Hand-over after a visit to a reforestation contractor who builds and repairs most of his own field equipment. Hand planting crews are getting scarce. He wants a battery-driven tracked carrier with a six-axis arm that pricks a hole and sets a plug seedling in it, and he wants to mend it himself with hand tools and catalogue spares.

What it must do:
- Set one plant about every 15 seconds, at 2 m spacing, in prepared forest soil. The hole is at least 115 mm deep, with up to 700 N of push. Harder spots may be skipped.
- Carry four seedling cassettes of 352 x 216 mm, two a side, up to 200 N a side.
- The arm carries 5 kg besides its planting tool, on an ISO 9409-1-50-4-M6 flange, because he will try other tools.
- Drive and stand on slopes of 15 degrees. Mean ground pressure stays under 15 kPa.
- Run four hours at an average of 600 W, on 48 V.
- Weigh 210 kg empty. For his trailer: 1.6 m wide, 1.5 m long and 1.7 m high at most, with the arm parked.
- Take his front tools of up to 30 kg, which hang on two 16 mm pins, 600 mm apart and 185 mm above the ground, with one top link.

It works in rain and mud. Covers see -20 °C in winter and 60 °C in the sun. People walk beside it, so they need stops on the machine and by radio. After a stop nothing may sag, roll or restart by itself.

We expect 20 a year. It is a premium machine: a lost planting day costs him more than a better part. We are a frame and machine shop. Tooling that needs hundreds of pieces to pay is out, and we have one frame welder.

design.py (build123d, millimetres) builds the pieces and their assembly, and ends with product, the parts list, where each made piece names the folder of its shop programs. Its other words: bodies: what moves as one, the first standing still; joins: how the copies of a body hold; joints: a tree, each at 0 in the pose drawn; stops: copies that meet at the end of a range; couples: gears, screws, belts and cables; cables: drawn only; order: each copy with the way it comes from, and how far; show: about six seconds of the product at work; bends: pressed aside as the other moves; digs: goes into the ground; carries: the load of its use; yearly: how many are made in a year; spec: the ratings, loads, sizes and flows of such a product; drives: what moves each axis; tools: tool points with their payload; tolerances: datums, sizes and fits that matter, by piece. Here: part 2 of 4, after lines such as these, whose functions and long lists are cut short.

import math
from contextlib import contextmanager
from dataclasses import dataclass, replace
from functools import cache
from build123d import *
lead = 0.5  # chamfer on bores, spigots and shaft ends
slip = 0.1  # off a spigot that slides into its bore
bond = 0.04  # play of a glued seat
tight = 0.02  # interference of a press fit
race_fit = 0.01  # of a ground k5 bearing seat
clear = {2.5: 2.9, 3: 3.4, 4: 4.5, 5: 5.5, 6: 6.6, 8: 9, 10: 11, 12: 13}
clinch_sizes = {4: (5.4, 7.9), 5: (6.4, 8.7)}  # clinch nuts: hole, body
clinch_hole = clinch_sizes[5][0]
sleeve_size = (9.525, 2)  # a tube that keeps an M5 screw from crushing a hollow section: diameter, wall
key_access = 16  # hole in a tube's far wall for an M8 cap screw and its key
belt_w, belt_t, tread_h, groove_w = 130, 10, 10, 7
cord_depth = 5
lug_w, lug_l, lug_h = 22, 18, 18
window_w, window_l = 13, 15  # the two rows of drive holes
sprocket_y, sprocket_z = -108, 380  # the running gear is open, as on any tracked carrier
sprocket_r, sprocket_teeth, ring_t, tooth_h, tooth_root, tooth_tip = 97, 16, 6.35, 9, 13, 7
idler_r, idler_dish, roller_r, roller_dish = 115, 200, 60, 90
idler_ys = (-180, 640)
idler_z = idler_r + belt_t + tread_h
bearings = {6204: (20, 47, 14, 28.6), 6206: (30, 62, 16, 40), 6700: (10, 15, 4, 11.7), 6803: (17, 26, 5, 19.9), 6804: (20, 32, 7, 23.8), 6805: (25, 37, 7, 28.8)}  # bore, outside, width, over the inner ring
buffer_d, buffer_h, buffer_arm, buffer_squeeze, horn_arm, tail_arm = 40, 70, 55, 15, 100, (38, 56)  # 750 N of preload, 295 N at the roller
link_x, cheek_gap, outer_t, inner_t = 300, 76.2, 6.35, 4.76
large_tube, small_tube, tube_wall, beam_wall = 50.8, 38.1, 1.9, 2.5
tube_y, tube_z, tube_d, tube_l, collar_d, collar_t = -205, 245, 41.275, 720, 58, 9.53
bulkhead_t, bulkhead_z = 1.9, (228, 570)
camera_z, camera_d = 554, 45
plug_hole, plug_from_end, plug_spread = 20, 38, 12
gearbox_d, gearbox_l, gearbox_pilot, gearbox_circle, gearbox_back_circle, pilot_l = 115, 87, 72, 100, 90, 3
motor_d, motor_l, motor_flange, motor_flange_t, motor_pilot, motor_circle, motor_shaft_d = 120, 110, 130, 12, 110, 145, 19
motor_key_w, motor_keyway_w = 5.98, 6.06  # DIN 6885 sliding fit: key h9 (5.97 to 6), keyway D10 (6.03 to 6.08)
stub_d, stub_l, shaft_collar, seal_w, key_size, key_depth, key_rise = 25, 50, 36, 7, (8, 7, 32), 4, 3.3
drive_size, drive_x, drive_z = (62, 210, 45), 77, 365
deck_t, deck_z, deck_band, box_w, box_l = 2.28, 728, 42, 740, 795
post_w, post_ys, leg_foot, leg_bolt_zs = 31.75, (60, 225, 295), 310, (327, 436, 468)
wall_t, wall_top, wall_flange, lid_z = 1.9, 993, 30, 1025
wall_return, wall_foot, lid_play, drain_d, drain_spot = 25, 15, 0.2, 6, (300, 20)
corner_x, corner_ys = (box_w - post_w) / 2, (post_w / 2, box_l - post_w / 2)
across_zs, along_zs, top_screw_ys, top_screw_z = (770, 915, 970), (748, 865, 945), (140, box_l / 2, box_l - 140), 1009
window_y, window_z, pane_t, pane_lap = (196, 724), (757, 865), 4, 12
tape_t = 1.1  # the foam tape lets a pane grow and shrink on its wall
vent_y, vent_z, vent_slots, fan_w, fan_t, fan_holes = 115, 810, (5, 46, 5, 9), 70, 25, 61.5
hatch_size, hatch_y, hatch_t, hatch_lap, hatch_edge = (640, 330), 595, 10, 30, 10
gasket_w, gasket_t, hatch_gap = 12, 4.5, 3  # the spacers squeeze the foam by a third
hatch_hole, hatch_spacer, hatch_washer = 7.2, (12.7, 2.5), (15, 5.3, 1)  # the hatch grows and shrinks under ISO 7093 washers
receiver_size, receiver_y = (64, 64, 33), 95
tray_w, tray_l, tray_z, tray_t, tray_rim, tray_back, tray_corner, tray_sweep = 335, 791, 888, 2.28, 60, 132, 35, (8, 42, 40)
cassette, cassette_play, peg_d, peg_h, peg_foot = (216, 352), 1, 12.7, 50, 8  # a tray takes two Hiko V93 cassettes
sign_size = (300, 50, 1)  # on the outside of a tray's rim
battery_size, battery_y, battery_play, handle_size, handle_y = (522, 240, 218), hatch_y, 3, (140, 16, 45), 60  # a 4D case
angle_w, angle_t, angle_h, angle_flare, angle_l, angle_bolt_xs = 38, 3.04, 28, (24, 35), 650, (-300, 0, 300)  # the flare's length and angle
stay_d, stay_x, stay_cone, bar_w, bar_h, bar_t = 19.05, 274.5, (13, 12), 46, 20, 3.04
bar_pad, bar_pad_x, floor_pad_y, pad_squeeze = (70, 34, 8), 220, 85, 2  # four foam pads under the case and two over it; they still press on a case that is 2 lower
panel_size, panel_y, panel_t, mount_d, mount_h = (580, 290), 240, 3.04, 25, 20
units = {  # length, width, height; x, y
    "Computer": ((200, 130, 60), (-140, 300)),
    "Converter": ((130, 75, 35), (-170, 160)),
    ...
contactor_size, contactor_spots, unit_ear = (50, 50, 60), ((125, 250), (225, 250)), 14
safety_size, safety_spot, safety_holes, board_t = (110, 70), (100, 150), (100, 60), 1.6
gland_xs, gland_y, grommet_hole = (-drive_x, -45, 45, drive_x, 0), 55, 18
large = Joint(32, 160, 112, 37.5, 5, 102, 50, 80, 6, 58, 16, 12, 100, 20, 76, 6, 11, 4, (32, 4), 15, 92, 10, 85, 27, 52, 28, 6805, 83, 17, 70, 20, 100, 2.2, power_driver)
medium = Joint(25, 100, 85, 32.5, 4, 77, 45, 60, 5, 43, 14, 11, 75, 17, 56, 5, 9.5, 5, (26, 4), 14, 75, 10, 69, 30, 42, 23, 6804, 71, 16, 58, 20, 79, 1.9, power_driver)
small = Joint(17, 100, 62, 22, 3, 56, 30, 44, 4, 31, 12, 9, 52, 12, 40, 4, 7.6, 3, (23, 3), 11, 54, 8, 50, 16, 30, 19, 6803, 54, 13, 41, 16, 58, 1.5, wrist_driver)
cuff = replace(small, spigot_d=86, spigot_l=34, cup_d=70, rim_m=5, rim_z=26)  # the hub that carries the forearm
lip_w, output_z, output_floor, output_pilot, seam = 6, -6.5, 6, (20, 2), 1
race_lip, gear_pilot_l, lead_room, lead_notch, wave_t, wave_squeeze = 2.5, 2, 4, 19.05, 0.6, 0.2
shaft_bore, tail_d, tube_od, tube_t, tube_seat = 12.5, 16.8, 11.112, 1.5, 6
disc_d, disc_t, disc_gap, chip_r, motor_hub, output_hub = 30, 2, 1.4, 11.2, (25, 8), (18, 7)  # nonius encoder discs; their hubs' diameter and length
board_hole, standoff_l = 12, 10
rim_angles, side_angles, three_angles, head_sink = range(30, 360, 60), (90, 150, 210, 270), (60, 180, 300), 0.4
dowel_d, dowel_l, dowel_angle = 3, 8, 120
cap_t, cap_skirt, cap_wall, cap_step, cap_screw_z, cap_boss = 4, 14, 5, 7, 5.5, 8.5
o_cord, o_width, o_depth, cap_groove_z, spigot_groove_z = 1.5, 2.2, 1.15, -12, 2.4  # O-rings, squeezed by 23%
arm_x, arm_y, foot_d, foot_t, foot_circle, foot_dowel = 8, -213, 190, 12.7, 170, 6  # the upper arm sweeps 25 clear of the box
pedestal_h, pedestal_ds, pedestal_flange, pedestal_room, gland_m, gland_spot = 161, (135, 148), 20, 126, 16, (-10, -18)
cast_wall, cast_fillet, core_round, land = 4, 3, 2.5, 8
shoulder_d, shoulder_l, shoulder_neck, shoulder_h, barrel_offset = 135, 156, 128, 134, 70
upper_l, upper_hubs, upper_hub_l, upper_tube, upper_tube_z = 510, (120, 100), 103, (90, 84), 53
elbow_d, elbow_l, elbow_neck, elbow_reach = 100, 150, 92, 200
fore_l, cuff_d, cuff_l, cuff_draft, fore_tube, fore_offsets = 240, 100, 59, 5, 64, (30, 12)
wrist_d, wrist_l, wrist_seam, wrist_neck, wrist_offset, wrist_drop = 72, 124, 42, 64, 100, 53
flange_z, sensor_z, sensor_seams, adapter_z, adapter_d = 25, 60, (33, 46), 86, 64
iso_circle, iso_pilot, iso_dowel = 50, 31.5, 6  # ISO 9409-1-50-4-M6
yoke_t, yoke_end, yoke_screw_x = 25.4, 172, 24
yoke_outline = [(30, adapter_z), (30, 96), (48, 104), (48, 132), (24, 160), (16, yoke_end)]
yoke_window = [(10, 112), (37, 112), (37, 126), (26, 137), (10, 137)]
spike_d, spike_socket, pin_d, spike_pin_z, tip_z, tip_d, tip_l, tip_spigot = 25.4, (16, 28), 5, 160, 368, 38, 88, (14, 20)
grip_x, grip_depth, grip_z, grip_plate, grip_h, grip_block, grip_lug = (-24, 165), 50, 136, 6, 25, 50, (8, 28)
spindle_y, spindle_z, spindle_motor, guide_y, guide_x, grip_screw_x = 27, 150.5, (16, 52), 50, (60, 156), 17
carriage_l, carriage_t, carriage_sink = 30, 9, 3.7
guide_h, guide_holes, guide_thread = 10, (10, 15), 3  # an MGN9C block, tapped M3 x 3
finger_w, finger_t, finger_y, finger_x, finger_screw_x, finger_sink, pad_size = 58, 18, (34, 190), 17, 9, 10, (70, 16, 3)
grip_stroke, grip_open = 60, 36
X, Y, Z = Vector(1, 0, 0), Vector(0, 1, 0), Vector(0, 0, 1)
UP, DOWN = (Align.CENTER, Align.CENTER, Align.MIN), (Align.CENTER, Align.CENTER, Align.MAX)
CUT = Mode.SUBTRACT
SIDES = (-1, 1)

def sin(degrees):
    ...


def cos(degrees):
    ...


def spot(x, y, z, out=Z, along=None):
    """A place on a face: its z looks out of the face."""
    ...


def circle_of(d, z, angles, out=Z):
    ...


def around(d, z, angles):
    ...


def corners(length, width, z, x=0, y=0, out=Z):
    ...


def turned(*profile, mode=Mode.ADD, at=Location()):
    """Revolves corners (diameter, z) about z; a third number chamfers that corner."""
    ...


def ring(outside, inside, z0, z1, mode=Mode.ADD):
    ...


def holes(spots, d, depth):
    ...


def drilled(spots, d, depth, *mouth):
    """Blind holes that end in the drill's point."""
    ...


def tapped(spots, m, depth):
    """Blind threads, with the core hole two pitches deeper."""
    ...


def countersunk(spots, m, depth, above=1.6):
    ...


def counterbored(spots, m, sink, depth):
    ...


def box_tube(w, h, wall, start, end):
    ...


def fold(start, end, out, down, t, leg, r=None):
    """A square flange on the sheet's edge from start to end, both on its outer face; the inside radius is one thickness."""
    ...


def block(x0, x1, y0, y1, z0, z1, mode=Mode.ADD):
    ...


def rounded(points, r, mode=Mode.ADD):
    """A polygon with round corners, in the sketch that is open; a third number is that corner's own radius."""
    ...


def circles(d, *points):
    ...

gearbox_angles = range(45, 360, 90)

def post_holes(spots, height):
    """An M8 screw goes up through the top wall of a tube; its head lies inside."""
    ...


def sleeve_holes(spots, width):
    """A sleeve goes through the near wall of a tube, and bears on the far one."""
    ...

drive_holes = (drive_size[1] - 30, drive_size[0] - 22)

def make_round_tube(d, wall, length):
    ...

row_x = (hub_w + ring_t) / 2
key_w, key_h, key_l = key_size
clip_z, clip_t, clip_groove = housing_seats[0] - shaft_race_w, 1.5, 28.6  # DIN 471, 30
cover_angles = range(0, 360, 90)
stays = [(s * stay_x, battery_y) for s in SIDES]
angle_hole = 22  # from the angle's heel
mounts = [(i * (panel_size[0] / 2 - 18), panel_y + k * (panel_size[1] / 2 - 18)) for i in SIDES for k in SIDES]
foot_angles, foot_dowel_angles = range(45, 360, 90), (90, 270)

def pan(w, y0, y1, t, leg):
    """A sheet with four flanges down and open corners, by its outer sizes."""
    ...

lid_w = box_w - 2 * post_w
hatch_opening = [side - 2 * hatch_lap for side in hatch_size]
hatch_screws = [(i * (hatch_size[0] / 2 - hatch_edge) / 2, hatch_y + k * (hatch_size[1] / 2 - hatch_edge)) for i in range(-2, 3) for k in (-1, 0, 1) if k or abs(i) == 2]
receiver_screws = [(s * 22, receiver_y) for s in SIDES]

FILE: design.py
@cache
def make_pane():
    with BuildPart() as part:
        with BuildSketch():
            RectangleRounded(window_y[1] - window_y[0] + 2 * pane_lap, window_z[1] - window_z[0] + 2 * pane_lap, 6)
        extrude(amount=pane_t)
    return part.part


@cache
def make_pane_tape():
    length, height = window_y[1] - window_y[0], window_z[1] - window_z[0]
    with BuildPart() as part:
        with BuildSketch():
            RectangleRounded(length + 2 * pane_lap, height + 2 * pane_lap, 6)
            RectangleRounded(length, height, 6, mode=CUT)
        extrude(amount=tape_t)
    return part.part


plug_t = 3


@cache
def make_box_rail():
    with BuildPart() as part:
        box_tube(post_w, post_w, beam_wall, plug_t, box_l - plug_t)
        post_holes([spot(-post_w / 2, 0, y, -X) for y in corner_ys], post_w)
        sleeve_holes([spot(top_screw_z - wall_top - post_w / 2, post_w / 2, y, Y) for y in top_screw_ys], post_w)
    return part.part


def make_rail_sleeve():
    return make_round_tube(*sleeve_size, post_w - beam_wall)


@cache
def make_lid():
    with BuildPart() as part:
        pan(lid_w, -2 * wall_t - lid_play, box_l + 2 * wall_t + lid_play, wall_t, lid_z - wall_top)
        with BuildSketch():
            with Locations((0, hatch_y)):
                RectangleRounded(*hatch_opening, 15)
        extrude(amount=-wall_t, mode=CUT)
        holes([spot(x, y, 0) for x, y in hatch_screws] + [spot(s * lid_w / 2, y, top_screw_z - lid_z, s * X) for s in SIDES for y in top_screw_ys], clinch_hole, wall_t + 1)
        holes([spot(x, y, 0) for x, y in receiver_screws], clear[4], wall_t + 1)
        holes([spot(0, receiver_y, 0)], 12, wall_t + 1)
    return part.part


@cache
def make_hatch():
    with BuildPart() as part:
        with BuildSketch():
            RectangleRounded(*hatch_size, 10)
            circles(hatch_hole, *[(x, y - hatch_y) for x, y in hatch_screws])
        extrude(amount=hatch_t)
    return part.part


@cache
def make_hatch_gasket():
    with BuildPart() as part:
        with BuildSketch():
            RectangleRounded(*(side + 2 * gasket_w for side in hatch_opening), 15 + gasket_w)
            RectangleRounded(*hatch_opening, 15, mode=CUT)
        extrude(amount=gasket_t)
    return part.part


def make_hatch_spacer():
    return make_round_tube(*hatch_spacer, hatch_gap)


tray_screws = [(y, z) for y in corner_ys for z in across_zs[1:]] + [(y, top_screw_z) for y in top_screw_ys]
peg_room = cassette_play + peg_d / 2
peg_step = cassette[1] + 2 * peg_room
cassette_x = tray_w - tray_t - cassette_play - cassette[0] / 2  # the rim holds their outer side
pegs = [(cassette_x, k * peg_step) for k in (-1, 0, 1)] + [(cassette_x - cassette[0] / 2 - peg_room, k * peg_step / 4) for k in (-3, -1, 1, 3)]


@cache
def make_tray_floor():
    """x runs outward from the box; z = 0 is the underside."""
    t, y = tray_t, tray_l / 2 - tray_t
    with BuildPart() as part:
        with BuildSketch():
            rounded([(2 * t, -y, 0), (tray_w - t, -y), (tray_w - t, y), (2 * t, y, 0)], tray_corner - t)
            circles(8, *[(tray_w - 30, s * (y - 30)) for s in SIDES])  # drains
            circles(peg_foot + 0.2, *pegs)
        extrude(amount=t)
        fold((2 * t, -y, 0), (2 * t, y, 0), -X, Z, t, tray_back)
        holes([spot(t, y - box_l / 2, z - tray_z, X) for y, z in tray_screws], clear[5], t + 1)
    return part.part


@cache
def make_tray_peg():
    with BuildPart() as part:
        turned((0, 0), (peg_foot, 0, 0.3), (peg_foot, tray_t), (peg_d, tray_t), (peg_d, peg_h - 12), (4, peg_h), (0, peg_h))
    return part.part


@cache
def make_tray_rim():
    t, y, (flat, run, r) = tray_t, tray_l / 2, tray_sweep
    with BuildPart() as part:
        block(tray_w - t, tray_w, tray_corner - y, y - tray_corner, 0, tray_rim)
        for s in SIDES:
            fold((tray_w, s * (y - tray_corner), 0), (tray_w, s * (y - tray_corner), tray_rim), s * Y, -X, t, tray_w / 2, tray_corner - t)
            with BuildSketch(Plane.XZ.offset(-s * (y - t / 2))):
                rounded([(0, 0), (tray_w / 2, 0), (tray_w / 2, tray_rim), (run, tray_rim, r), (flat, tray_back, 2), (0, tray_back)], 0)
            extrude(amount=t / 2, both=True)
    return part.part


@cache
def make_battery_angle():  # its flare leads the battery in
    t, (flare, angle) = angle_t, angle_flare
    knee, lip = t * math.tan(math.radians(angle / 2)), Vector(flare * sin(angle), angle_h + flare * cos(angle))
    with BuildPart() as part:
        with BuildSketch():
            rounded([(0, 0, 2 * t), (angle_w, 0), (angle_w, t), (t, t, t), (t, angle_h - knee, t), (lip.X + t * cos(angle), lip.Y - t * sin(angle)), (lip.X, lip.Y), (0, angle_h, 2 * t)], 0)
        extrude(amount=angle_l / 2, both=True)
        holes([spot(angle_hole, t, x, Y) for x in angle_bolt_xs], clear[6], t + 1)
    return part.part


battery_z = deck_z + bar_pad[2] - pad_squeeze
stay_l = battery_size[2] + 2 * (bar_pad[2] - pad_squeeze)


@cache
def make_battery_stay():
    with BuildPart() as part:
        turned((0, 0), (stay_d, 0), (stay_d, stay_l - stay_cone[1]), (stay_cone[0], stay_l), (0, stay_l))
        tapped([spot(0, 0, stay_l), spot(0, 0, 0, -Z)], 8, 18)
    return part.part


@cache
def make_battery_bar():
    x, y = stay_x + 12, bar_w / 2 - 2 * bar_t
    with BuildPart() as part:
        block(-x, x, -y, y, 0, bar_t)
        for s in SIDES:
            fold((-x, s * y, 0), (x, s * y, 0), s * Y, Z, bar_t, bar_h)
        holes([spot(x, 0, bar_t) for x, y in stays], clear[8], bar_t + 1)
    return part.part


@cache
def make_battery_pad():
    with BuildPart() as part:
        with BuildSketch():
            RectangleRounded(*bar_pad[:2], 3)
        extrude(amount=bar_pad[2])
    return part.part


def ear_holes(size, x, y):
    return [(x + s * (size[0] + unit_ear) / 2, y) for s in SIDES]


unit_screws = [p for size, at in [*units.values(), *[(contactor_size, c) for c in contactor_spots]] for p in ear_holes(size, *at)]
safety_screws = [(safety_spot[0] + i * safety_holes[0] / 2, safety_spot[1] + k * safety_holes[1] / 2) for i in SIDES for k in SIDES]


@cache
def make_electrics_plate():
    with BuildPart() as part:
        with BuildSketch():
            with Locations((0, panel_y)):
                RectangleRounded(*panel_size, 8)
            circles(clear[6], *mounts)
            circles(clinch_sizes[4][0], *unit_screws)
            circles(2.5, *safety_screws)
        extrude(amount=panel_t)
    return part.part


@cache
def make_safety_board():
    with BuildPart() as part:
        with BuildSketch():
            RectangleRounded(*safety_size, 2)
            with GridLocations(*safety_holes, 2, 2):
                Circle(2.7 / 2, mode=CUT)
        extrude(amount=board_t)
    return part.part


# ---------------------------------------------------------------- Joint cartridges

six_angles, brake_angles, lead_angle = range(0, 360, 60), (0, 120, 240), -15


def dowel_spot(j, z, out=Z):
    """The dowel that clocks a link on its output flange."""
    return circle_of((j.spigot_d + j.cup_d) / 2, z, [dowel_angle], out)[0]


def o_groove(d, bore, z):
    """The corners of an O-ring's groove in a spigot of diameter d, from z upward."""
    root = bore - 2 * o_depth
    return [(d, z), (root, z), (root, z + o_width), (d, z + o_width)]


@cache
def make_output_flange(j):
    floor, (pilot_d, pilot_l), d = output_z + output_floor, output_pilot, j.spigot_d - slip
    foot, tube = output_z - pilot_l, tube_od + 2 * bond
    with BuildPart() as part:
        turned((tube, foot, 0.3), (pilot_d - bond, foot, 0.3), (pilot_d - bond, output_z), (d, output_z, lead), *o_groove(d, j.spigot_d, spigot_groove_z), (d, j.spigot_l, lead),
               (j.cup_d, j.spigot_l, lead), (j.cup_d, floor), (tube_od - 2 * tube_t, floor, lead), (tube_od - 2 * tube_t, foot + tube_seat), (tube, foot + tube_seat))
        holes(circle_of(j.out_circle, floor, six_angles), clear[j.out_m], output_floor + 1)
        holes(around(d, j.rim_z, rim_angles), j.rim_m, (d - j.cup_d) / 2 + 1)
        drilled([dowel_spot(j, j.spigot_l)], dowel_d, dowel_l / 2 + 1.5)
    return part.part


tube_top = output_z - output_pilot[1] + tube_seat


tail_bore, tail_race_d, tail_race_w = bearings[6700][:3]


@cache
def make_cable_tube(j):
    """Its rear end runs in the rotor shaft's tail bearing, and carries the output encoder."""
    bore, d, step, length = tube_od - 2 * tube_t, tail_bore - tight, j.shaft_end + tail_race_w + 1 - j.tube_end, tube_top - j.tube_end
    with BuildPart() as part:
        turned((bore, 0), (d, 0, 0.3), (d, step), (tube_od, step), (tube_od, length), (bore, length))
    return part.part


@cache
def make_cuff_hub():
    """The six screws of the roll joint's output clamp it on the end of that flange."""
    j, d, floor = small, cuff.spigot_d - slip / 2, small.spigot_l + output_floor
    with BuildPart() as part:
        turned((j.spigot_d, seam, lead), (d, seam), *o_groove(d, cuff.spigot_d, spigot_groove_z), (d, cuff.spigot_l, lead), (cuff.cup_d, cuff.spigot_l, lead), (cuff.cup_d, floor),
               (output_pilot[0], floor, lead), (output_pilot[0], j.spigot_l, lead), (j.spigot_d, j.spigot_l))
        holes(circle_of(j.out_circle, floor, six_angles), clear[j.out_m], output_floor + 1)
        holes(around(d, cuff.rim_z, rim_angles), cuff.rim_m, (d - cuff.cup_d) / 2 + 1)
        drilled([dowel_spot(j, j.spigot_l, -Z)], dowel_d + slip, dowel_l / 2)
        drilled([dowel_spot(cuff, cuff.spigot_l)], dowel_d, dowel_l / 2 + 1.5)
    return part.part


@cache
def make_bearing_shield(j):
    """One pilot centres it in the motor case, the other centres the reducer on it."""
    pilot, lip, nose, bore = j.stator_d - tight, j.gear_back - race_lip, j.gear_back + gear_pilot_l, j.seal[0]
    with BuildPart() as part:
        turned((bore, nose, 0.3), (j.gear_pilot - tight, nose, 0.3), (j.gear_pilot - tight, j.gear_back), (j.gear_d - slip, j.gear_back, 0.3), (j.gear_d - slip, j.case_front, 0.3), (pilot, j.case_front),
               (pilot, j.front_race, 0.3), (j.race_d - race_fit, j.front_race, 0.3), (j.race_d - race_fit, lip), (bore, lip))
        holes(circle_of(j.gear_circle, j.gear_back, six_angles), clear[j.gear_m], j.shield_t + 1)
    return part.part


@cache
def make_motor_case(j):
    d, race = j.gear_d - slip, j.floor - j.race_w - wave_t
    with BuildPart() as part:
        turned((j.stator_d, j.case_front, lead), (d, j.case_front, 0.3), (d, j.seat, lead), (j.case_d, j.seat), (j.case_d, j.case_back, lead), (j.race_d - 3, j.case_back), (j.race_d - 3, race),
               (j.race_d + tight, race), (j.race_d + tight, j.floor, 0.3), (j.stator_d - 3, j.floor), (j.stator_d - 3, j.stator_back), (j.stator_d, j.stator_back))
        tapped(circle_of(j.gear_circle, j.case_front, six_angles), j.gear_m, j.gear_screw_l - j.gear_l - j.shield_t + 1.5)
        holes(around(d, j.case_screw_z, rim_angles), j.rim_m, (d - j.stator_d) / 2 + 1)
        holes(circle_of(j.brake_circle, j.case_back, brake_angles, -Z), 3, j.back_t + 0.5)
        drilled([j.lead_way], j.lead_hole, j.lead_depth)
    return part.part


@cache
def make_rotor_shaft(j):
    seat, journal, top, collar, race = j.journal - 1, j.journal + race_fit, j.gear_back + j.cam_l, j.stator_back + 2, tail_race_d - race_fit
    step = [(j.brake_seat, j.brake_back), (tail_d, j.brake_back)] if j.brake_seat > tail_d else []
    with BuildPart() as part:
        turned((shaft_bore, top, 0.3), (seat, top, 0.3), (seat, j.cam_back), (journal, j.cam_back, 0.3), (journal, j.front_race), (j.rotor_bore, j.front_race), (j.rotor_bore, collar),
               (j.rotor_bore + 4, collar), (j.rotor_bore + 4, collar - 3), (j.rotor_bore, collar - 3), (j.rotor_bore, j.floor), (journal, j.floor), (journal, j.case_back - 1), (j.brake_seat, j.case_back - 1),
               *step, (tail_d, j.shaft_end, 0.3), (race, j.shaft_end, 0.3), (race, j.shaft_end + tail_race_w), (shaft_bore, j.shaft_end + tail_race_w))
    return part.part


def board_screws(j, z):
    return [spot(x, -y, z, -Z) for x, y in j.driver.screws]


@cache
def make_joint_board(driver):
    with BuildPart() as part:
        with BuildSketch():
            Circle(driver.d / 2)
            with Locations((driver.flat + driver.d / 2, 0)):
                Rectangle(driver.d, driver.d, mode=CUT)
            circles(board_hole, (0, 0))
            circles(2.7, *driver.screws)
        extrude(amount=board_t)
    return part.part


@cache
def make_cap(d):
    """z = 0 lies on the end of the housing. The screws end blind, outside the O-ring."""
    bore = d - cap_step
    skirt, room, boss = bore - slip, bore - 2 * cap_wall, bore - 2 * cap_boss
    with BuildPart() as part:
        turned((0, cap_t), (d, cap_t, 1.5), (d, 0), (skirt, 0), *o_groove(skirt, bore, cap_groove_z)[::-1], (skirt, -cap_skirt, lead),
               (room, -cap_skirt, lead), (room, -cap_boss), (boss, -cap_boss), (boss, 1.5), (0, 1.5))
        tapped(around(skirt, -cap_screw_z, three_angles), 3, 5.5)
    return part.part


# ---------------------------------------------------------------- Arm links
# A casting has its barrel along z, with the output end at z = 0, and its neck along x; the mould parts at y = 0.
# Each has a skin and a room, which the pattern and the core follow.


def along_x(x, z, way=1):
    return spot(x, 0, z, way * X, Z)


def rim_screws(j, d):
    return around(d - 2 * head_sink, j.rim_z, rim_angles)


def case_screws(j, d, angles):
    return around(d - 2 * head_sink, j.case_screw_z, angles)


def cap_screws(d):
    return around(d - 2 * head_sink, -cap_screw_z, three_angles)


def seat(j, d, angles, at=Location()):
    """The bore that takes a cartridge, with its shoulder and screws."""
    turned((0, 1), (j.gear_d + 2 * lead + 2, 1), (j.gear_d, -lead), (j.gear_d, j.seat), (j.shoulder_d, j.seat), (j.shoulder_d, j.seat - land - 0.5), (0, j.seat - land - 0.5), mode=CUT, at=at)
    countersunk([at * s for s in case_screws(j, d, angles)], j.rim_m, (d - j.gear_d) / 2 + 1)


def socket(j, d, at):
    """The bore that slips over an output flange; at is that joint's own place."""
    turned((0, seam - 1), (j.spigot_d + 2 * lead + 2, seam - 1), (j.spigot_d, seam + lead), (j.spigot_d, j.spigot_l), (j.cup_d, j.spigot_l), (j.cup_d, j.spigot_l + land + 0.5), (0, j.spigot_l + land + 0.5), mode=CUT, at=at)
    countersunk([at * s for s in rim_screws(j, d)], j.rim_m, (d - j.spigot_d) / 2 + 1, 8)
    drilled([at * dowel_spot(j, j.spigot_l, -Z)], dowel_d + slip, dowel_l / 2)


def cap_seat(d, at):
    bore = d - cap_step
    turned((0, 1), (bore + 2 * lead + 2, 1), (bore, -lead), (bore, -cap_skirt - 2), (0, -cap_skirt - 2), mode=CUT, at=at)
    countersunk([at * s for s in cap_screws(d)], 3, cap_step / 2 + 1)


def cone(d0, d1, z0, z1, at=Location()):
    turned((0, z0), (d0, z0), (d1, z1), (0, z1), at=at)


def cavity(d, z0, z1, at=Location(), ends=(1,)):
    """A length of core; its ends (0 at z0, 1 at z1) are rounded."""
    shape = Solid.make_cylinder(d / 2, abs(z1 - z0), Plane.XY.offset(min(z0, z1)))
    rims = shape.edges().filter_by(GeomType.CIRCLE).sort_by(Axis.Z, reverse=z1 < z0)
    add(at * shape.fillet(core_round, [rims[k] for k in ends]))


def barrel_room(j, d, length):
    cavity(d - 2 * cast_wall, cap_skirt + 2 - length, j.seat - land)


def blend(part):
    fillet([e for e in part.edges() if e.geom_type not in (GeomType.LINE, GeomType.CIRCLE)], cast_fillet)


def barrel_end(length):
    return spot(0, 0, -length, -Z)


shoulder_socket = along_x(shoulder_h, -barrel_offset, -1)


@cache
def shoulder_skin():
    with BuildPart() as part:
        cone(shoulder_d, shoulder_d, -shoulder_l, 0)
        cone(shoulder_neck, shoulder_neck, seam, shoulder_h, shoulder_socket)
        blend(part)
    return part.part


@cache
def shoulder_room():
    with BuildPart() as part:
        barrel_room(large, shoulder_d, shoulder_l)
        cavity(shoulder_neck - 2 * cast_wall, large.spigot_l + land, shoulder_h - 25, shoulder_socket, (0, 1))
    return part.part


@cache
def make_shoulder():
    with BuildPart() as part:
        add(shoulder_skin())
        add(shoulder_room(), mode=CUT)
        seat(large, shoulder_d, side_angles)
        socket(large, shoulder_neck, shoulder_socket)
        cap_seat(shoulder_d, barrel_end(shoulder_l))
    return part.part


upper_sockets = [(large, upper_hubs[0], Location()), (medium, upper_hubs[1], spot(upper_l, 0, 0, Z, -X))]
upper_axis = along_x(0, upper_tube_z)


@cache
def upper_arm_skin():
    with BuildPart() as part:
        for j, d, at in upper_sockets:
            cone(d, d, seam, upper_hub_l, at)
        cone(*upper_tube, 0, upper_l, upper_axis)
        blend(part)
    return part.part


@cache
def upper_arm_room():
    (a, b), throat = (d - 2 * cast_wall for d in upper_tube), 54
    with BuildPart() as part:
        for j, d, at in upper_sockets:
            cavity(d - 2 * cast_wall - 1, upper_hub_l - cap_skirt - 2, j.spigot_l + land, at)
        turned((0, 20), (throat, 20), (throat, 52), (a - 2.5, 75), (b - 0.5, upper_l - 65), (throat, upper_l - 42), (throat, upper_l - 15), (0, upper_l - 15), at=upper_axis)
    return part.part


@cache
def make_upper_arm():
    with BuildPart() as part:
        add(upper_arm_skin())
        add(upper_arm_room(), mode=CUT)
        for j, d, at in upper_sockets:
            socket(j, d, at)
            cap_seat(d, at * Pos(0, 0, upper_hub_l))
    return part.part


elbow_seat = along_x(elbow_reach, -barrel_offset)
roll_notch = circle_of(small.gear_d - 0.2 - lead_notch, small.seat, [lead_angle])[0]  # the motor's leads pass the seat's shoulder here; in the barrels, the neck opens it


@cache
def elbow_skin():
    with BuildPart() as part:
        cone(elbow_d, elbow_d, -elbow_l, 0)
        cone(elbow_neck, elbow_neck, -elbow_reach, 0, elbow_seat)
        blend(part)
    return part.part


@cache
def elbow_room():
    with BuildPart() as part:
        barrel_room(medium, elbow_d, elbow_l)
        cavity(elbow_neck - 2 * cast_wall, 22 - elbow_reach, small.seat - land, elbow_seat, (0, 1))
    return part.part


@cache
def make_elbow():
    with BuildPart() as part:
        add(elbow_skin())
        add(elbow_room(), mode=CUT)
        seat(medium, elbow_d, side_angles)
        seat(small, elbow_neck, rim_angles, elbow_seat)
        holes([elbow_seat * roll_notch], lead_notch, land + 0.5)
        cap_seat(elbow_d, barrel_end(elbow_l))
    return part.part


fore_socket = along_x(fore_l, -wrist_seam, -1)
fore_run = Vector(fore_l - cuff_l, 0, fore_offsets[0] - fore_offsets[1])
fore_axis = spot(0, 0, -wrist_seam - fore_offsets[0], fore_run.normalized(), Y)


@cache
def forearm_skin():
    with BuildPart() as part:
        turned((0, seam), (cuff_d, seam), (cuff_d, cuff_l), (0, cuff_l + cuff_draft), at=fore_socket)  # its back slopes
        fillet(part.edges().filter_by(GeomType.CIRCLE).sort_by(Axis.X)[0], cast_fillet)
        cone(wrist_d, wrist_d, -wrist_l, 0)
        cone(fore_tube, fore_tube, 0, fore_run.length + 10, fore_axis)
        blend(part)
    return part.part


@cache
def forearm_room():
    with BuildPart() as part:
        barrel_room(small, wrist_d, wrist_l)
        cone(fore_tube - 2 * cast_wall, fore_tube - 2 * cast_wall, 14, fore_run.length + 12, fore_axis)
        cavity(cuff_d - 3 * cast_wall, cuff.spigot_l + land, cuff_l - 1.5 * cast_wall, fore_socket, (0, 1))
    return part.part


@cache
def make_forearm():
    with BuildPart() as part:
        add(forearm_skin())
        add(forearm_room(), mode=CUT)
        seat(small, wrist_d, side_angles)
        socket(cuff, cuff_d, fore_socket)
        cap_seat(wrist_d, barrel_end(wrist_l))
    return part.part


wrist_socket = along_x(wrist_offset - wrist_seam, -wrist_drop, -1)


@cache
def wrist_skin():
    with BuildPart() as part:
        cone(wrist_d, wrist_d, -wrist_l, 0)
        cone(wrist_neck, wrist_neck, seam, wrist_offset - wrist_seam, wrist_socket)
        blend(part)
    return part.part


@cache
def wrist_room():
    with BuildPart() as part:
        barrel_room(small, wrist_d, wrist_l)
        cone(small.cup_d, small.cup_d, small.spigot_l + land, wrist_offset - wrist_seam - 14, wrist_socket)
    return part.part


@cache
def make_wrist():
    with BuildPart() as part:
        add(wrist_skin())
        add(wrist_room(), mode=CUT)
        seat(small, wrist_d, side_angles)
        socket(small, wrist_neck, wrist_socket)
        cap_seat(wrist_d, barrel_end(wrist_l))
    return part.part


flange_top = pedestal_flange - pedestal_h
pedestal_waist = pedestal_ds[0] + (pedestal_ds[1] - pedestal_ds[0]) * large.case_screw_z / flange_top
foot_sink = 9


@cache
def make_pedestal():
    with BuildPart() as part:
        turned((0, 0), (pedestal_ds[0], 0, 1.5), (pedestal_ds[1], flange_top), (foot_d, flange_top, 2), (foot_d, -pedestal_h, lead), (pedestal_room, -pedestal_h, 1), (pedestal_room, large.seat - land), (0, large.seat - land))
        seat(large, pedestal_waist - head_sink, rim_angles)
        counterbored(circle_of(foot_circle, flange_top, foot_angles), 8, foot_sink, pedestal_flange + 1)
        drilled(circle_of(foot_circle, -pedestal_h, foot_dowel_angles, -Z), foot_dowel + slip, 11)
    return part.part


@cache
def make_foot_ring():
    with BuildPart() as part:
        with BuildSketch():
            Circle(foot_d / 2)
            circles(pedestal_room, (0, 0))
            circles(clear[8], *circle_of(foot_circle, 0, foot_angles))
            circles(clear[6], *circle_of(foot_circle, 0, foot_dowel_angles))
        extrude(amount=foot_t)
    return part.part


# ---------------------------------------------------------------- Tool: z runs down the last axis, y forward

iso_angles, tool_angles, tool_bore = range(0, 360, 90), range(45, 360, 90), 14
grip_back = yoke_t / 2
grip_face = grip_z + grip_h  # the fingers lie on it
carriage_x = finger_x + finger_w + 2 * pad_size[2] + grip_open
guide_screw_xs = [guide_x[0] + 8 + 20 * k for k in range(5)]
grip_screw_z = spindle_z - 2
tip_pin_z = tip_z - tip_spigot[1] / 2


@cache
def make_tool_flange():
    j = small
    with BuildPart() as part:
        turned((0, seam), (wrist_d, seam, 1), (wrist_d, flange_z, 1), (iso_pilot, flange_z, lead), (iso_pilot, flange_z - 5), (tool_bore, flange_z - 5), (tool_bore, j.spigot_l), (0, j.spigot_l))
        turned((0, 0), (j.spigot_d + 2 * lead + 2, 0), (j.spigot_d, seam + lead), (j.spigot_d, j.spigot_l), (0, j.spigot_l), mode=CUT)
        countersunk(rim_screws(j, wrist_d), j.rim_m, (wrist_d - j.spigot_d) / 2 + 1)
        drilled([dowel_spot(j, j.spigot_l, -Z)], dowel_d + slip, dowel_l / 2)
        tapped(circle_of(iso_circle, flange_z, iso_angles), 6, 8.5)
        drilled(circle_of(iso_circle, flange_z, tool_angles[:1]), iso_dowel, 7)
    return part.part


@cache
def make_tool_adapter():
    with BuildPart() as part:
        turned((0, sensor_z + 16), (tool_bore, sensor_z + 16), (tool_bore, sensor_z - 3), (iso_pilot - bond, sensor_z - 3, lead), (iso_pilot - bond, sensor_z), (adapter_d, sensor_z, 1), (adapter_d, adapter_z, 1), (0, adapter_z))
        counterbored(circle_of(iso_circle, adapter_z, tool_angles), 6, 7, adapter_z - sensor_z + 1)
        counterbored([spot(s * yoke_screw_x, 0, sensor_z, -Z) for s in SIDES], 5, 15, adapter_z - sensor_z + 1)
        holes(around(adapter_d, sensor_z + 10, [90]), 7, adapter_d / 2 - 4)
    return part.part


@cache
def make_yoke():
    socket_d, socket_l = spike_socket
    with BuildPart() as part:
        with BuildSketch(Plane.XZ):
            half = [(*yoke_outline[0], 0), *yoke_outline[1:-1], (*yoke_outline[-1], 0)]
            rounded(half + [(-p[0], *p[1:]) for p in half[::-1]], 6)
            for s in SIDES:
                rounded([(s * x, z) for x, z in yoke_window], 4.5, CUT)
        extrude(amount=yoke_t / 2, both=True)
        tapped([spot(s * yoke_screw_x, 0, adapter_z, -Z) for s in SIDES], 5, 11)
        drilled([spot(0, 0, yoke_end)], socket_d, socket_l + 1)
        holes([spot(0, yoke_t / 2, spike_pin_z, Y)], pin_d, yoke_t + 1)
        holes([spot(s * grip_screw_x, yoke_t / 2, grip_screw_z, Y) for s in SIDES], clear[4], yoke_t + 1)
    return part.part


@cache
def make_spike_shaft():
    (d, length), (bore, depth) = spike_socket, tip_spigot
    with BuildPart() as part:
        turned((0, yoke_end - length), (d - bond, yoke_end - length, lead), (d - bond, yoke_end), (spike_d, yoke_end), (spike_d, tip_z), (0, tip_z))
        drilled([spot(0, 0, tip_z)], bore, depth + 2)
        holes([spot(0, d / 2, spike_pin_z, Y)], pin_d, d + 1)
        holes([spot(0, spike_d / 2, tip_pin_z, Y)], pin_d, spike_d + 1)
    return part.part


@cache
def make_spike_tip():
    d, length = tip_spigot[0] - slip, tip_spigot[1]
    with BuildPart() as part:
        turned((0, -length), (d, -length, 1), (d, 0), (spike_d, 0), (tip_d, 4), (tip_d, 12), (tip_d - 10, tip_l - 40), (4, tip_l), (0, tip_l))
        holes([spot(0, d / 2, tip_pin_z - tip_z, Y)], pin_d, d + 1)
    return part.part


@cache
def make_gripper_body():
    (x0, x1), (lug_w, lug_l) = grip_x, grip_lug
    with BuildPart() as part:
        with BuildSketch(Plane.XY.offset(grip_z)):
            rounded([(x0, grip_back), (x1, grip_back), (x1, grip_back + grip_depth), (x0, grip_back + grip_depth)], 2)
        extrude(amount=grip_h)
        block(grip_block, x1 - lug_w, grip_back, grip_back + grip_depth, grip_z + grip_plate, grip_face, CUT)
        block(x1 - lug_w, x1, grip_back + lug_l, grip_back + grip_depth, grip_z + grip_plate, grip_face, CUT)
        holes([spot(x0, spindle_y, spindle_z, -X)], spindle_motor[0], grip_block - x0 + 1)
        holes([spot(x1, spindle_y, spindle_z, X)], 4.1, lug_w + 1)
        holes([spot(s * grip_screw_x, grip_back, grip_screw_z, -Y) for s in SIDES], 4, spindle_y - grip_back - 4)
        holes([spot(grip_block - 14, spindle_y, grip_z, -Z)], 4, spindle_z - grip_z - 5)
        holes([spot(x, guide_y, grip_z, -Z) for x in guide_screw_xs], 3, grip_plate + 0.5)
        tapped([spot(finger_x + s * finger_screw_x, guide_y, grip_face) for s in SIDES], 4, 10.5)
    return part.part


@cache
def make_carriage():
    top, back = grip_face - carriage_t, spindle_y - 9
    with BuildPart() as part:
        block(-carriage_l / 2, carriage_l / 2, back, grip_back + grip_depth, top, grip_face)
        block(-carriage_l / 2, carriage_l / 2, back, spindle_y + 9, grip_z + grip_plate + 1, top)
        holes([spot(carriage_l / 2, spindle_y, spindle_z, X)], 6, carriage_l + 1)
        counterbored(corners(*guide_holes, grip_face, 0, guide_y), 3, carriage_sink, carriage_t + 0.5)
        holes([spot(s * finger_screw_x, guide_y, grip_face) for s in SIDES], 4, carriage_t + 0.5)
    return part.part


@cache
def make_finger():
    with BuildPart() as part:
        with BuildSketch():
            with Locations((0, sum(finger_y) / 2)):
                RectangleRounded(finger_w, finger_y[1] - finger_y[0], 5)
        extrude(amount=finger_t)
        fillet(part.edges().group_by(Axis.Z)[-1] + part.edges().group_by(Axis.Z)[0], 2)
        with BuildSketch(Plane.XY.offset(finger_t)):  # hollow from below
            with Locations((0, (guide_y + 12 + finger_y[1] - 5) / 2)):
                RectangleRounded(finger_w - 10, finger_y[1] - guide_y - 17, 4)
        extrude(amount=4 - finger_t, mode=CUT)
        counterbored([spot(s * finger_screw_x, guide_y, finger_t) for s in SIDES], 4, finger_sink, finger_t + 1)
    return part.part


@cache
def make_finger_pad():
    with BuildPart() as part:
        with BuildSketch():
            RectangleRounded(pad_size[0], pad_size[1] - 2, 2)
        extrude(amount=pad_size[2])
    return part.part


# ---------------------------------------------------------------- Bought parts

ball_ridge = 1.2
flats = {2.5: 5, 4: 7, 5: 8, 6: 10, 8: 13, 10: 16, 12: 18, 16: 22, 20: 30, 22: 30}


def hexagon(across, z0, z1, mode=Mode.ADD):
    with BuildSketch(Plane.XY.offset(z0)) as section:
        RegularPolygon(across / 2, 6, major_radius=False)
    extrude(section.sketch, z1 - z0, mode=mode)


@cache
def make_screw(kind, m, length):
    with BuildPart() as part:
        Cylinder(m / 2, length, align=DOWN)
        if kind == "Bolt":
            hexagon(flats[m], 0, 0.64 * m)
            return part.part
        top = {"Cap screw": m, "Button screw": 0.55 * m, "Sunk screw": 0, "Set screw": 0}[kind]
        if kind == "Cap screw":
            Cylinder({2.5: 4.5, 3: 5.5, 4: 7, 5: 8.5, 6: 10, 8: 13}[m] / 2, top, align=UP)
        elif kind == "Button screw":
            d = 1.9 * m if m < 6 else 1.75 * m
            turned((0, 0), (d, 0), (d, 0.08 * m), (0.8 * d, 0.35 * m), (0.75 * m, top), (0, top))
        elif kind == "Sunk screw":
            turned((0, 0), (2.24 * m, 0), (m, -0.62 * m), (0, -0.62 * m))
        hexagon(0.6 * m, top - 0.45 * m, top, CUT)
    return part.part


@cache
def make_nut(m, height):
    with BuildPart() as part:
        hexagon(flats[m], 0, height)
        Hole(m / 2)
    return part.part

@cache
def make_ring(outside, inside, z0, z1):
    with BuildPart() as part:
        ring(outside, inside, z0, z1)
    return part.part


@cache
def make_clinch_nut(m, blind=False):
    hole, body = clinch_sizes[m]
    end = [(body, 9), (0, 9), (0, 7), (m, 7)] if blind else [(body, 2), (m, 2)]
    with BuildPart() as part:
        turned((m, -0.9), (hole, -0.9), (hole, 0), (body, 0), *end)
    return part.part


@cache
def make_spring_pin():
    """Drawn at its free size."""
    with BuildPart() as part:
        turned((pin_d - 0.7, -12), (pin_d + 0.3, -12, 0.3), (pin_d + 0.3, 12, 0.3), (pin_d - 0.7, 12))
        block(0, pin_d, -0.6, 0.6, -12, 12, CUT)
    return part.part


@cache
def make_dowel(d, length):
    with BuildPart() as part:
        turned((0, 0), (d, 0, 0.3), (d, length, 0.3), (0, length))
    return part.part


@cache
def make_inner_ring(number):
    """With the balls, as a ridge."""
    bore, outside, w, over = bearings[number]
    with BuildPart() as part:
        turned((bore, 0), (over, 0), (over, 0.35 * w), (over + ball_ridge, 0.35 * w), (over + ball_ridge, 0.65 * w), (over, 0.65 * w), (over, w), (bore, w))
    return part.part


@cache
def make_outer_ring(number):
    bore, outside, w, over = bearings[number]
    with BuildPart() as part:
        ring(outside, over + 0.2, 0, w)
        ring(over + ball_ridge + 0.1, over, 0.35 * w - 0.03, 0.65 * w + 0.03, CUT)
    return part.part


@cache
def make_o_ring(bore):
    """Stretched onto the root of its groove."""
    with BuildPart() as part:
        Torus((bore + o_cord) / 2 - o_depth, o_cord / 2)
    return part.part


@cache
def make_lip_seal(outside, shaft, width):
    t = width / 4
    with BuildPart() as part:
        turned((outside + 0.2, 0), (outside + 0.2, -width), (outside - 2 * t, -width), (outside - 2 * t, -t), (shaft + 1.6 * t, -t), (shaft + 1.6 * t, t - width), (shaft - 0.3, t - width), (shaft + 0.6 * t, 0))
    return part.part


@cache
def make_standoff():
    with BuildPart() as part:
        hexagon(flats[2.5], 0, standoff_l)
        Cylinder(2.5 / 2, 3, align=DOWN)
        holes([spot(0, 0, standoff_l)], 2.5, 6)
    return part.part


@cache
def make_gear_case(j):
    with BuildPart() as part:
        ring(j.gear_d - slip, j.out_d + 0.4, j.gear_back, j.gear_front)
        ring(j.gear_pilot, j.out_d, j.gear_back, j.gear_back + gear_pilot_l + 0.5, CUT)
        holes(circle_of(j.gear_circle, j.gear_front, six_angles), clear[j.gear_m], j.gear_l + 1)
    return part.part


@cache
def make_flexspline(j):
    """With the inner ring of the crossed roller bearing, which is the output."""
    floor, (pilot_d, pilot_l) = j.gear_back + j.cam_l + 1, output_pilot
    with BuildPart() as part:
        turned((j.out_d, output_z), (j.out_d, j.cam_back), (j.out_d - 2, j.cam_back), (j.out_d - 2, floor), (shaft_bore, floor), (shaft_bore, output_z - pilot_l - 0.5), (pilot_d, output_z - pilot_l - 0.5), (pilot_d, output_z))
        holes(circle_of(j.out_circle, output_z, six_angles), j.out_m, j.out_screw_l - output_floor + 2)
    return part.part


def make_wave_generator(j):
    return make_ring(j.out_d - 2.4, j.journal - 1 + bond, j.cam_back, j.gear_back + j.cam_l)


@cache
def make_stator(j):
    with BuildPart() as part:
        turned((j.stator_d - bond, j.stator_back), (j.stator_d - bond, j.stator_front - 3), (j.stator_d - 4, j.stator_front), (j.rotor_d + 4, j.stator_front), (j.rotor_d + 1, j.stator_front - 3), (j.rotor_d + 1, j.stator_back))
    return part.part


def make_rotor(j):
    return make_ring(j.rotor_d, j.rotor_bore + bond, j.stator_back + 2, j.stator_front - 3)


def make_lead_grommet(j):
    return make_ring(j.lead_hole + 0.3, j.lead_hole - 2, (j.stator_d - j.case_d) / 2 - 0.5, 0)


@cache
def make_tube_grommet():
    bore = tube_od - 2 * tube_t
    with BuildPart() as part:
        turned((bore - 1.2, 1), (bore + 3, 1), (bore + 3, 0), (bore + 0.3, 0), (bore + 0.3, -5), (bore - 1.2, -5))
    return part.part


brake_sink = 3.5


@cache
def make_brake(j):
    room = j.brake_circle - 8
    with BuildPart() as part:
        turned((j.brake_d, j.case_back), (j.brake_d, j.brake_back), (j.journal + 1, j.brake_back), (j.journal + 1, j.case_back - 6), (room, j.case_back - 6), (room, j.case_back))
        counterbored(circle_of(j.brake_circle, j.brake_back, brake_angles, -Z), 3, brake_sink, j.brake_l + 1)
        holes(board_screws(j, j.brake_back), 2.5, 5)
    return part.part


def make_brake_disc(j):
    return make_ring(j.brake_circle - 9, j.brake_seat + bond, j.case_back - 5.5, j.case_back - 1)


def hub_screw(hub):
    return around(hub[0], hub[1] - 2.2, [0])


@cache
def make_encoder_disc(bore, hub):
    """z = 0 is its magnetic face."""
    with BuildPart() as part:
        turned((bore + tight, 0), (disc_d, 0), (disc_d, disc_t), (hub[0], disc_t), hub, (bore + tight, hub[1]))
        holes(hub_screw(hub), 3, hub[0] / 2)
    return part.part


@cache
def make_force_sensor():
    with BuildPart() as part:
        turned((0, flange_z - 3), (iso_pilot - bond, flange_z - 3), (iso_pilot - bond, flange_z), (wrist_d, flange_z, 1), (wrist_d, sensor_z, 1), (iso_pilot, sensor_z), (iso_pilot, sensor_z - 4), (0, sensor_z - 4))
        for z in sensor_seams:
            ring(wrist_d + 1, wrist_d - 4, z, z + 3, CUT)
        counterbored(circle_of(iso_circle, sensor_z, iso_angles), 6, sensor_z - flange_z - 9, sensor_z - flange_z + 1)
        holes(circle_of(iso_circle, flange_z, tool_angles[:1], -Z), iso_dowel + slip, 7)
        holes(circle_of(iso_circle, sensor_z, tool_angles), 6, 13)
    return part.part


@cache
def make_spindle_motor():
    d, length = spindle_motor
    with BuildPart() as part:
        turned((0, -length), (d - bond, -length, lead), (d - bond, 0, lead), (6.2, 0), (6.2, -8), (0, -8))
    return part.part


spindle_l = grip_x[1] - grip_lug[0] - grip_block - 1


@cache
def make_spindle():
    with BuildPart() as part:
        turned((0, -7.8), (6, -7.8), (6, spindle_l), (4, spindle_l), (4, spindle_l + grip_lug[0]), (0, spindle_l + grip_lug[0]))
    return part.part


@cache
def make_guide_rail():
    with BuildPart() as part:
        block(*guide_x, -4.5, 4.5, 0, 6.5)
        counterbored([spot(x, 0, 6.5) for x in guide_screw_xs], 3, 3.5, 7)
    return part.part


@cache
def make_guide_block():
    with BuildPart() as part:
        block(-14.5, 14.5, -10, 10, 2, guide_h)
        block(-15, 15, -4.55, 4.55, 0, 6.55, CUT)
        holes(corners(*guide_holes, guide_h), 3, guide_thread)
    return part.part


def belt_runs():
    """The belt's wheels in turn, each with the directions in which the belt meets and leaves it."""
    wheels = [(Vector(sprocket_y, sprocket_z), sprocket_r), *[(Vector(y, idler_z), idler_r) for y in idler_ys]]
    normals = [math.degrees(math.atan2((b - a).Y, (b - a).X) - math.acos((r - s) / (b - a).length)) % 360 for (a, r), (b, s) in zip(wheels, wheels[1:] + wheels[:1])]
    return [(centre, r, normals[k - 1], normals[k - 1] + (normals[k] - normals[k - 1]) % 360) for k, (centre, r) in enumerate(wheels)]


def belt_line(depth):
    ends = [[centre + Vector(cos(a), sin(a)) * (r + depth) for a in (meets, (meets + leaves) / 2, leaves)] for centre, r, meets, leaves in belt_runs()]
    return [e for arc, after in zip(ends, ends[1:] + ends[:1]) for e in (Edge.make_three_point_arc(*arc), Edge.make_line(arc[2], after[0]))]


def belt_links():
    """The place of each drive hole on the cord line, with x looking outward."""
    edges, links = belt_line(cord_depth), []
    length = sum(e.length for e in edges)
    count = round(length * sprocket_teeth / (2 * math.pi * (sprocket_r + cord_depth)))
    for k in range(count):
        run, n = k * length / count, 0
        while run > edges[n].length:
            run, n = run - edges[n].length, n + 1
        links.append(spot(*edges[n] @ (run / edges[n].length), Z, (edges[n] % (run / edges[n].length)).cross(Z)))
    return links


@cache
def make_belt():
    links, outside = belt_links(), belt_t + tread_h - cord_depth
    with BuildPart() as part:
        with BuildSketch():
            add(Face(Wire(belt_line(belt_t + tread_h)), [Wire(belt_line(0))]))
            with Locations(*[at * Pos(outside, -window_l / 2) for at in links]):
                Rectangle(2 * tread_h - 1, groove_w, mode=CUT)
        extrude(amount=belt_w / 2, both=True)
        with Locations(*[at * Pos(0, 0.5, s * row_x) for at in links for s in SIDES]):
            Box(4 * belt_t, window_l + 1, window_w, mode=CUT)
        with Locations(*[at * Pos(-cord_depth - lug_h / 2 + 1, 0) for at in links]):
            Box(lug_h + 2, lug_l, lug_w)
    return part.part


@cache
def make_buffer():
    """Drawn at its free length."""
    with BuildPart() as part:
        turned((0, -12), (8, -12), (8, 0), (buffer_d, 0), (buffer_d, buffer_h, 3), (0, buffer_h))
    return part.part


@cache
def make_key():
    with BuildPart() as part:
        with BuildSketch():
            SlotOverall(key_l, key_w)
        extrude(amount=key_h)
    return part.part


@cache
def make_circlip():
    with BuildPart() as part:
        ring(clip_groove + 7, clip_groove, 0, clip_t)
        block(0, clip_groove, -3, 3, 0, clip_t, CUT)
    return part.part


@cache
def make_gearbox():
    """z = 0 lies on the outer cheek."""
    with BuildPart() as part:
        turned((45.2, -20), (52.2, -20), (52.2, -10), (45.2, -10), (45.2, pilot_l), (gearbox_pilot, pilot_l), (gearbox_pilot, 0), (gearbox_d, 0, 1), (gearbox_d, -gearbox_l, 1), (gearbox_pilot - slip, -gearbox_l), (gearbox_pilot - slip, -gearbox_l - 4), (45.2, -gearbox_l - 4))
        holes(circle_of(gearbox_circle, 0, gearbox_angles) + circle_of(gearbox_back_circle, -gearbox_l, cover_angles, -Z), 8, 20)
    return part.part


@cache
def make_gearbox_output():
    with BuildPart() as part:
        turned((stub_d, 2), (45, 2), (45, -10.05), (52, -10.05), (52, -19.95), (45, -19.95), (45, -50), (0, -50), (0, outer_t - stub_l - 2), (stub_d, outer_t - stub_l - 2))
        block(0, stub_d / 2 + key_rise, -key_w / 2, key_w / 2, outer_t - stub_l, 2, CUT)
    return part.part


@cache
def make_gearbox_sun():
    with BuildPart() as part:
        turned((0, -50.5), (45, -50.5), (45, -gearbox_l - 3), (motor_shaft_d + bond, -gearbox_l - 3), (motor_shaft_d + bond, -62), (0, -62))
        block(0, motor_shaft_d / 2 + 2.8, -motor_keyway_w / 2, motor_keyway_w / 2, -gearbox_l - 3, -62, CUT)
    return part.part


@cache
def make_track_motor():
    """z = 0 is the face of its flange."""
    with BuildPart() as part:
        with BuildSketch():
            RectangleRounded(motor_flange, motor_flange, 12)
        extrude(amount=-motor_flange_t)
        turned((0, 3), (motor_pilot - slip, 3), (motor_pilot - slip, 0), (motor_d, 0), (motor_d, -motor_l, 4), (0, -motor_l))
        holes([spot(0, 0, 3)], motor_shaft_d + 0.2, 60)
        ring(30.2, motor_shaft_d, -20, -10, CUT)
        holes(circle_of(motor_circle, 0, gearbox_angles), clear[8], motor_flange_t + 0.5)
    return part.part


@cache
def make_track_motor_shaft():
    with BuildPart() as part:
        turned((0, -56.5), (motor_shaft_d, -56.5), (motor_shaft_d, -19.95), (30, -19.95), (30, -10.05), (motor_shaft_d, -10.05), (motor_shaft_d, 38, 1), (0, 38))
        block(0, motor_shaft_d / 2 + 2.5, -motor_key_w / 2, motor_key_w / 2, 8, 36)  # key DIN 6885 6 x 6
    return part.part


plug_rise, plug_l = 17, 105


@cache
def make_motor_plug():
    """An elbow plug with a ribbed boot, which runs along x."""
    ribs = [p for z in range(14, plug_l - 10, 12) for p in ((18, z), (26, z + 3), (26, z + 7), (18, z + 10))]
    with BuildPart() as part:
        turned((0, -8), (plug_hole - 1, -8), (plug_hole + 2, -2.3), (plug_hole, -2.3), (plug_hole, 0), (27, 0), (27, plug_rise + 13, 3), (0, plug_rise + 13))
        turned((0, 0), (18, 0), *ribs, (14, plug_l), (0, plug_l), at=spot(0, 0, plug_rise, X))
    return part.part


@cache
def make_unit(length, width, height):
    """A cased unit with a mounting ear at each end."""
    with BuildPart() as part:
        Box(length, width, height, align=UP)
        fillet(part.edges().filter_by(Axis.Z), 3)
        Box(length + 2 * unit_ear, min(width - 8, 40), 3, align=UP)
        holes([spot(x, y, 3) for x, y in ear_holes((length,), 0, 0)], clear[4], 4)
    return part.part


@cache
def make_traction_drive():
    width, length, height = drive_size
    with BuildPart() as part:
        Box(length, width, height, align=UP)
        fillet(part.edges().filter_by(Axis.Z), 3)
        with Locations((-length / 4, 0, height)), GridLocations(0, width / 7, 1, 6):
            Box(length / 2, 4, 20, mode=CUT)
        holes(corners(*drive_holes, 0, out=-Z), 4, 8)
    return part.part


@cache
def make_gland():
    with BuildPart() as part:
        turned((0, -8), (gland_m, -8), (gland_m, 0), (15, 0), (15, 7), (21.2, 7), (21.2, 19), (15, 25), (0, 25))
        hexagon(19, 0, 3.5)
        Hole(8 / 2)
    return part.part


battery_poles = [(x, -battery_size[1] / 2 + 35) for x in (210, 140)]


@cache
def make_battery():
    with BuildPart() as part:
        Box(*battery_size, align=UP)
        fillet(part.edges().filter_by(Axis.Z), 10)
        with Locations(*[(x, y, battery_size[2]) for x, y in battery_poles]):
            Cylinder(12, 10, align=UP)
        length, width, height = handle_size
        for s in SIDES:
            with BuildSketch(Plane((0, s * handle_y, battery_size[2]), x_dir=X, z_dir=-Y)):
                for inset, mode in ((0, Mode.ADD), (10, CUT)):
                    x, z = length / 2 - inset, height - inset
                    rounded([(-x, 0, 0), (x, 0, 0), (x, z), (-x, z)], 20 - inset, mode)
            extrude(amount=width / 2, both=True)
    return part.part


@cache
def make_rubber_mount():
    with BuildPart() as part:
        Cylinder(mount_d / 2, mount_h, align=UP)
        holes([spot(0, 0, mount_h), spot(0, 0, 0, -Z)], 6, 9)
    return part.part


@cache
def make_panel_device(*head):
    """A device for a 22.5 panel hole, with its head over z = 0."""
    with BuildPart() as part:
        turned((0, -45), (20, -45), (20, -14), (22, -14), (22, 0), *head)
    return part.part


def make_stop_button():
    return make_panel_device((30, 0), (30, 8), (18, 8), (18, 18), (40, 18), (40, 28, 4), (0, 28))


def make_isolator():
    return make_panel_device((56, 0), (56, 10, 2), (32, 10), (28, 30, 2), (0, 30))


def make_reset_button():
    return make_panel_device((30, 0), (30, 9, 1), (23, 9), (23, 8), (0, 8))


def make_charging_socket():
    return make_panel_device((34, 0), (34, 16, 2), (0, 16))


@cache
def make_camera():
    with BuildPart() as part:
        turned((0, -68), (20, -68), (20, 0), (camera_d, 0), (camera_d, 9, 2), (26, 9), (20, 5), (0, 6))
    return part.part


@cache
def make_receiver():
    with BuildPart() as part:
        Box(*receiver_size, align=UP)
        fillet(part.edges().filter_by(Axis.Z) + part.edges().group_by(Axis.Z)[-1], 4)
        holes([spot(x, 0, 0, -Z) for x, y in receiver_screws], 4, 8)
    return part.part


@cache
def make_fan():
    with BuildPart() as part:
        with BuildSketch():
            RectangleRounded(fan_w, fan_w, 4)
            circles(fan_w - 5, (0, 0))
            Circle(15)
            with PolarLocations(24, 7):
                Rectangle(22, 9)
            with GridLocations(fan_holes, fan_holes, 2, 2):
                Circle(clear[4] / 2, mode=CUT)
        extrude(amount=fan_t)
    return part.part


@cache
def make_grommet():
    with BuildPart() as part:
        turned((11, 2), (22, 2), (22, 0), (grommet_hole, 0), (grommet_hole, -bulkhead_t), (20, -bulkhead_t), (grommet_hole - 1, -bulkhead_t - 2), (11, -bulkhead_t - 2))
    return part.part


@cache
def make_tray_sign():
    length, height, t = sign_size
    with BuildPart() as part:
        with BuildSketch():
            RectangleRounded(length, height, 3)
        extrude(amount=t)
    return part.part


@cache
def make_tube_plug():
    """A thin shell, whose skirt is squeezed in the tube's bore."""
    skirt, cap, t = tube_d - 2 * tube_wall + 0.7, tube_d + 4, 1.2
    with BuildPart() as part:
        turned((skirt - 2 * t, -12), (skirt, -12, 0.8), (skirt, 0), (cap, 0), (cap, 7, 2), (0, 7), (0, 7 - t), (cap - 2 * t, 7 - t, 1.3), (cap - 2 * t, t), (skirt - 2 * t, t))
    return part.part


@cache
def make_hole_plug():
    """A thin shell, whose skirt is squeezed in a key hole."""
    skirt, t = key_access + 0.4, 1
    with BuildPart() as part:
        turned((skirt - 2 * t, -5), (skirt, -5, 0.6), (skirt, 0), (skirt + 3, 0), (skirt + 3, t, 0.6), (0, t), (0, 0), (skirt - 2 * t, 0))
    return part.part


@cache
def make_rail_plug():
    """A thin shell, whose skirt is squeezed in the tube."""
    skirt, t = post_w - 2 * beam_wall + 0.7, 1.2
    with BuildPart() as part:
        with BuildSketch():
            RectangleRounded(post_w, post_w, beam_wall + 1)
        extrude(amount=plug_t)
        with BuildSketch():
            RectangleRounded(skirt, skirt, 1.4)
        extrude(amount=-4.5)
        Box(skirt - 2 * t, skirt - 2 * t, 2 * 4.5, align=DOWN, mode=CUT)
        Box(skirt - 2 * t, skirt - 2 * t, plug_t - t, align=UP, mode=CUT)
    return part.part


# ---------------------------------------------------------------- Every copy, in the order of assembly

places, bodies, joins, order, joints, couples, drives, stops, bends = {}, {"frame": []}, [], [], [], [], [], [], []
benches = [order]
FLIP = Rot(180, 0, 0)


def axis_of(at):
    return [round(v, 6) for v in Plane(at).z_dir]


def point(at, x=0, y=0, z=0):
    return [round(v, 3) for v in (at * Pos(x, y, z)).position]


def copy_of(name, at, body):
    places.setdefault(name, []).append(at)
    bodies.setdefault(body, []).append(f"{name}-{len(places[name])}")
    return bodies[body][-1]


def move(copies, way, travel):
    benches[-1].append({"put": copies, "from": list(way), "travel": travel})


def put(name, at, way=None, travel=60, body="frame", **joined):
    """One copy, which comes along its own z unless told otherwise; weld=[...], press=[...] and so on name what it is joined to."""
    copy = copy_of(name, at, body)
    move([copy], way or axis_of(at), travel)
    joins.extend([copy, other, how] for how, others in joined.items() for other in others)
    return copy


def put_all(name, spots, travel=60, body="frame", **joined):
    """Copies that don't touch each other; those that come the same way go in together."""
    ways = {}
    for at in spots:
        ways.setdefault(tuple(axis_of(at)), []).append(copy_of(name, at, body))
    for way, copies in ways.items():
        move(copies, way, travel)
    copies = [c for some in ways.values() for c in some]
    joins.extend([c, other, how] for how, others in joined.items() for other in others for c in copies)
    return copies


def screws(kind, m, length, spots, body="frame", sunk=0):
    return put_all(f"{kind} M{m}x{length}", spots, length + sunk + 10, body)


def nuts(m, spots, body="frame"):
    return put_all(f"Lock nut M{m}", spots, 25, body)


def through(spots, grip):
    """The far side of a joint that is grip thick."""
    return [s * Pos(0, 0, -grip) * FLIP for s in spots]


def clinch_nuts(sheet, spots, t=wall_t, name="Clinch nut M5"):
    put_all(name, through(spots, t), 10, press=[sheet])


def unit(parts, way, travel=60):
    """The parts (name, place, body) of one bought unit."""
    copies = [copy_of(*p) for p in parts]
    move(copies, way, travel)
    return copies


def bearing(number, at, inner_body, outer_body, way):
    return unit([(f"Bearing {number} inner ring", at, inner_body), (f"Bearing {number} outer ring", at, outer_body)], way, 120)


@contextmanager
def aside(name, way=None, travel=150, **more):
    """What is put inside is built on a bench of its own, and then goes in as one."""
    benches.append([])
    yield
    order.append({"group": name, "steps": benches.pop()})
    benches[-1].append({"put": ["@" + name], **(more or {"from": list(way), "travel": travel})})


def hinge(name, on, moves, at, **more):
    joints.append({"name": name, "type": "hinge", "on": on, "moves": moves, "at": point(at), "axis": axis_of(at), **more})


def plate_at(s, x, t):
    """For a plate drawn in y and z that lies from x outward on side s."""
    return spot(x if s > 0 else -x - t, 0, 0, X, Y)


def outward(s, x, y, z, along=Y):
    return spot(s * x, y, z, s * X, along)


def lengthwise(x, z):
    return spot(x, 0, z, Y, Z)


def crosswise(y, z, x=0):
    return spot(x, y, z, X, Y)
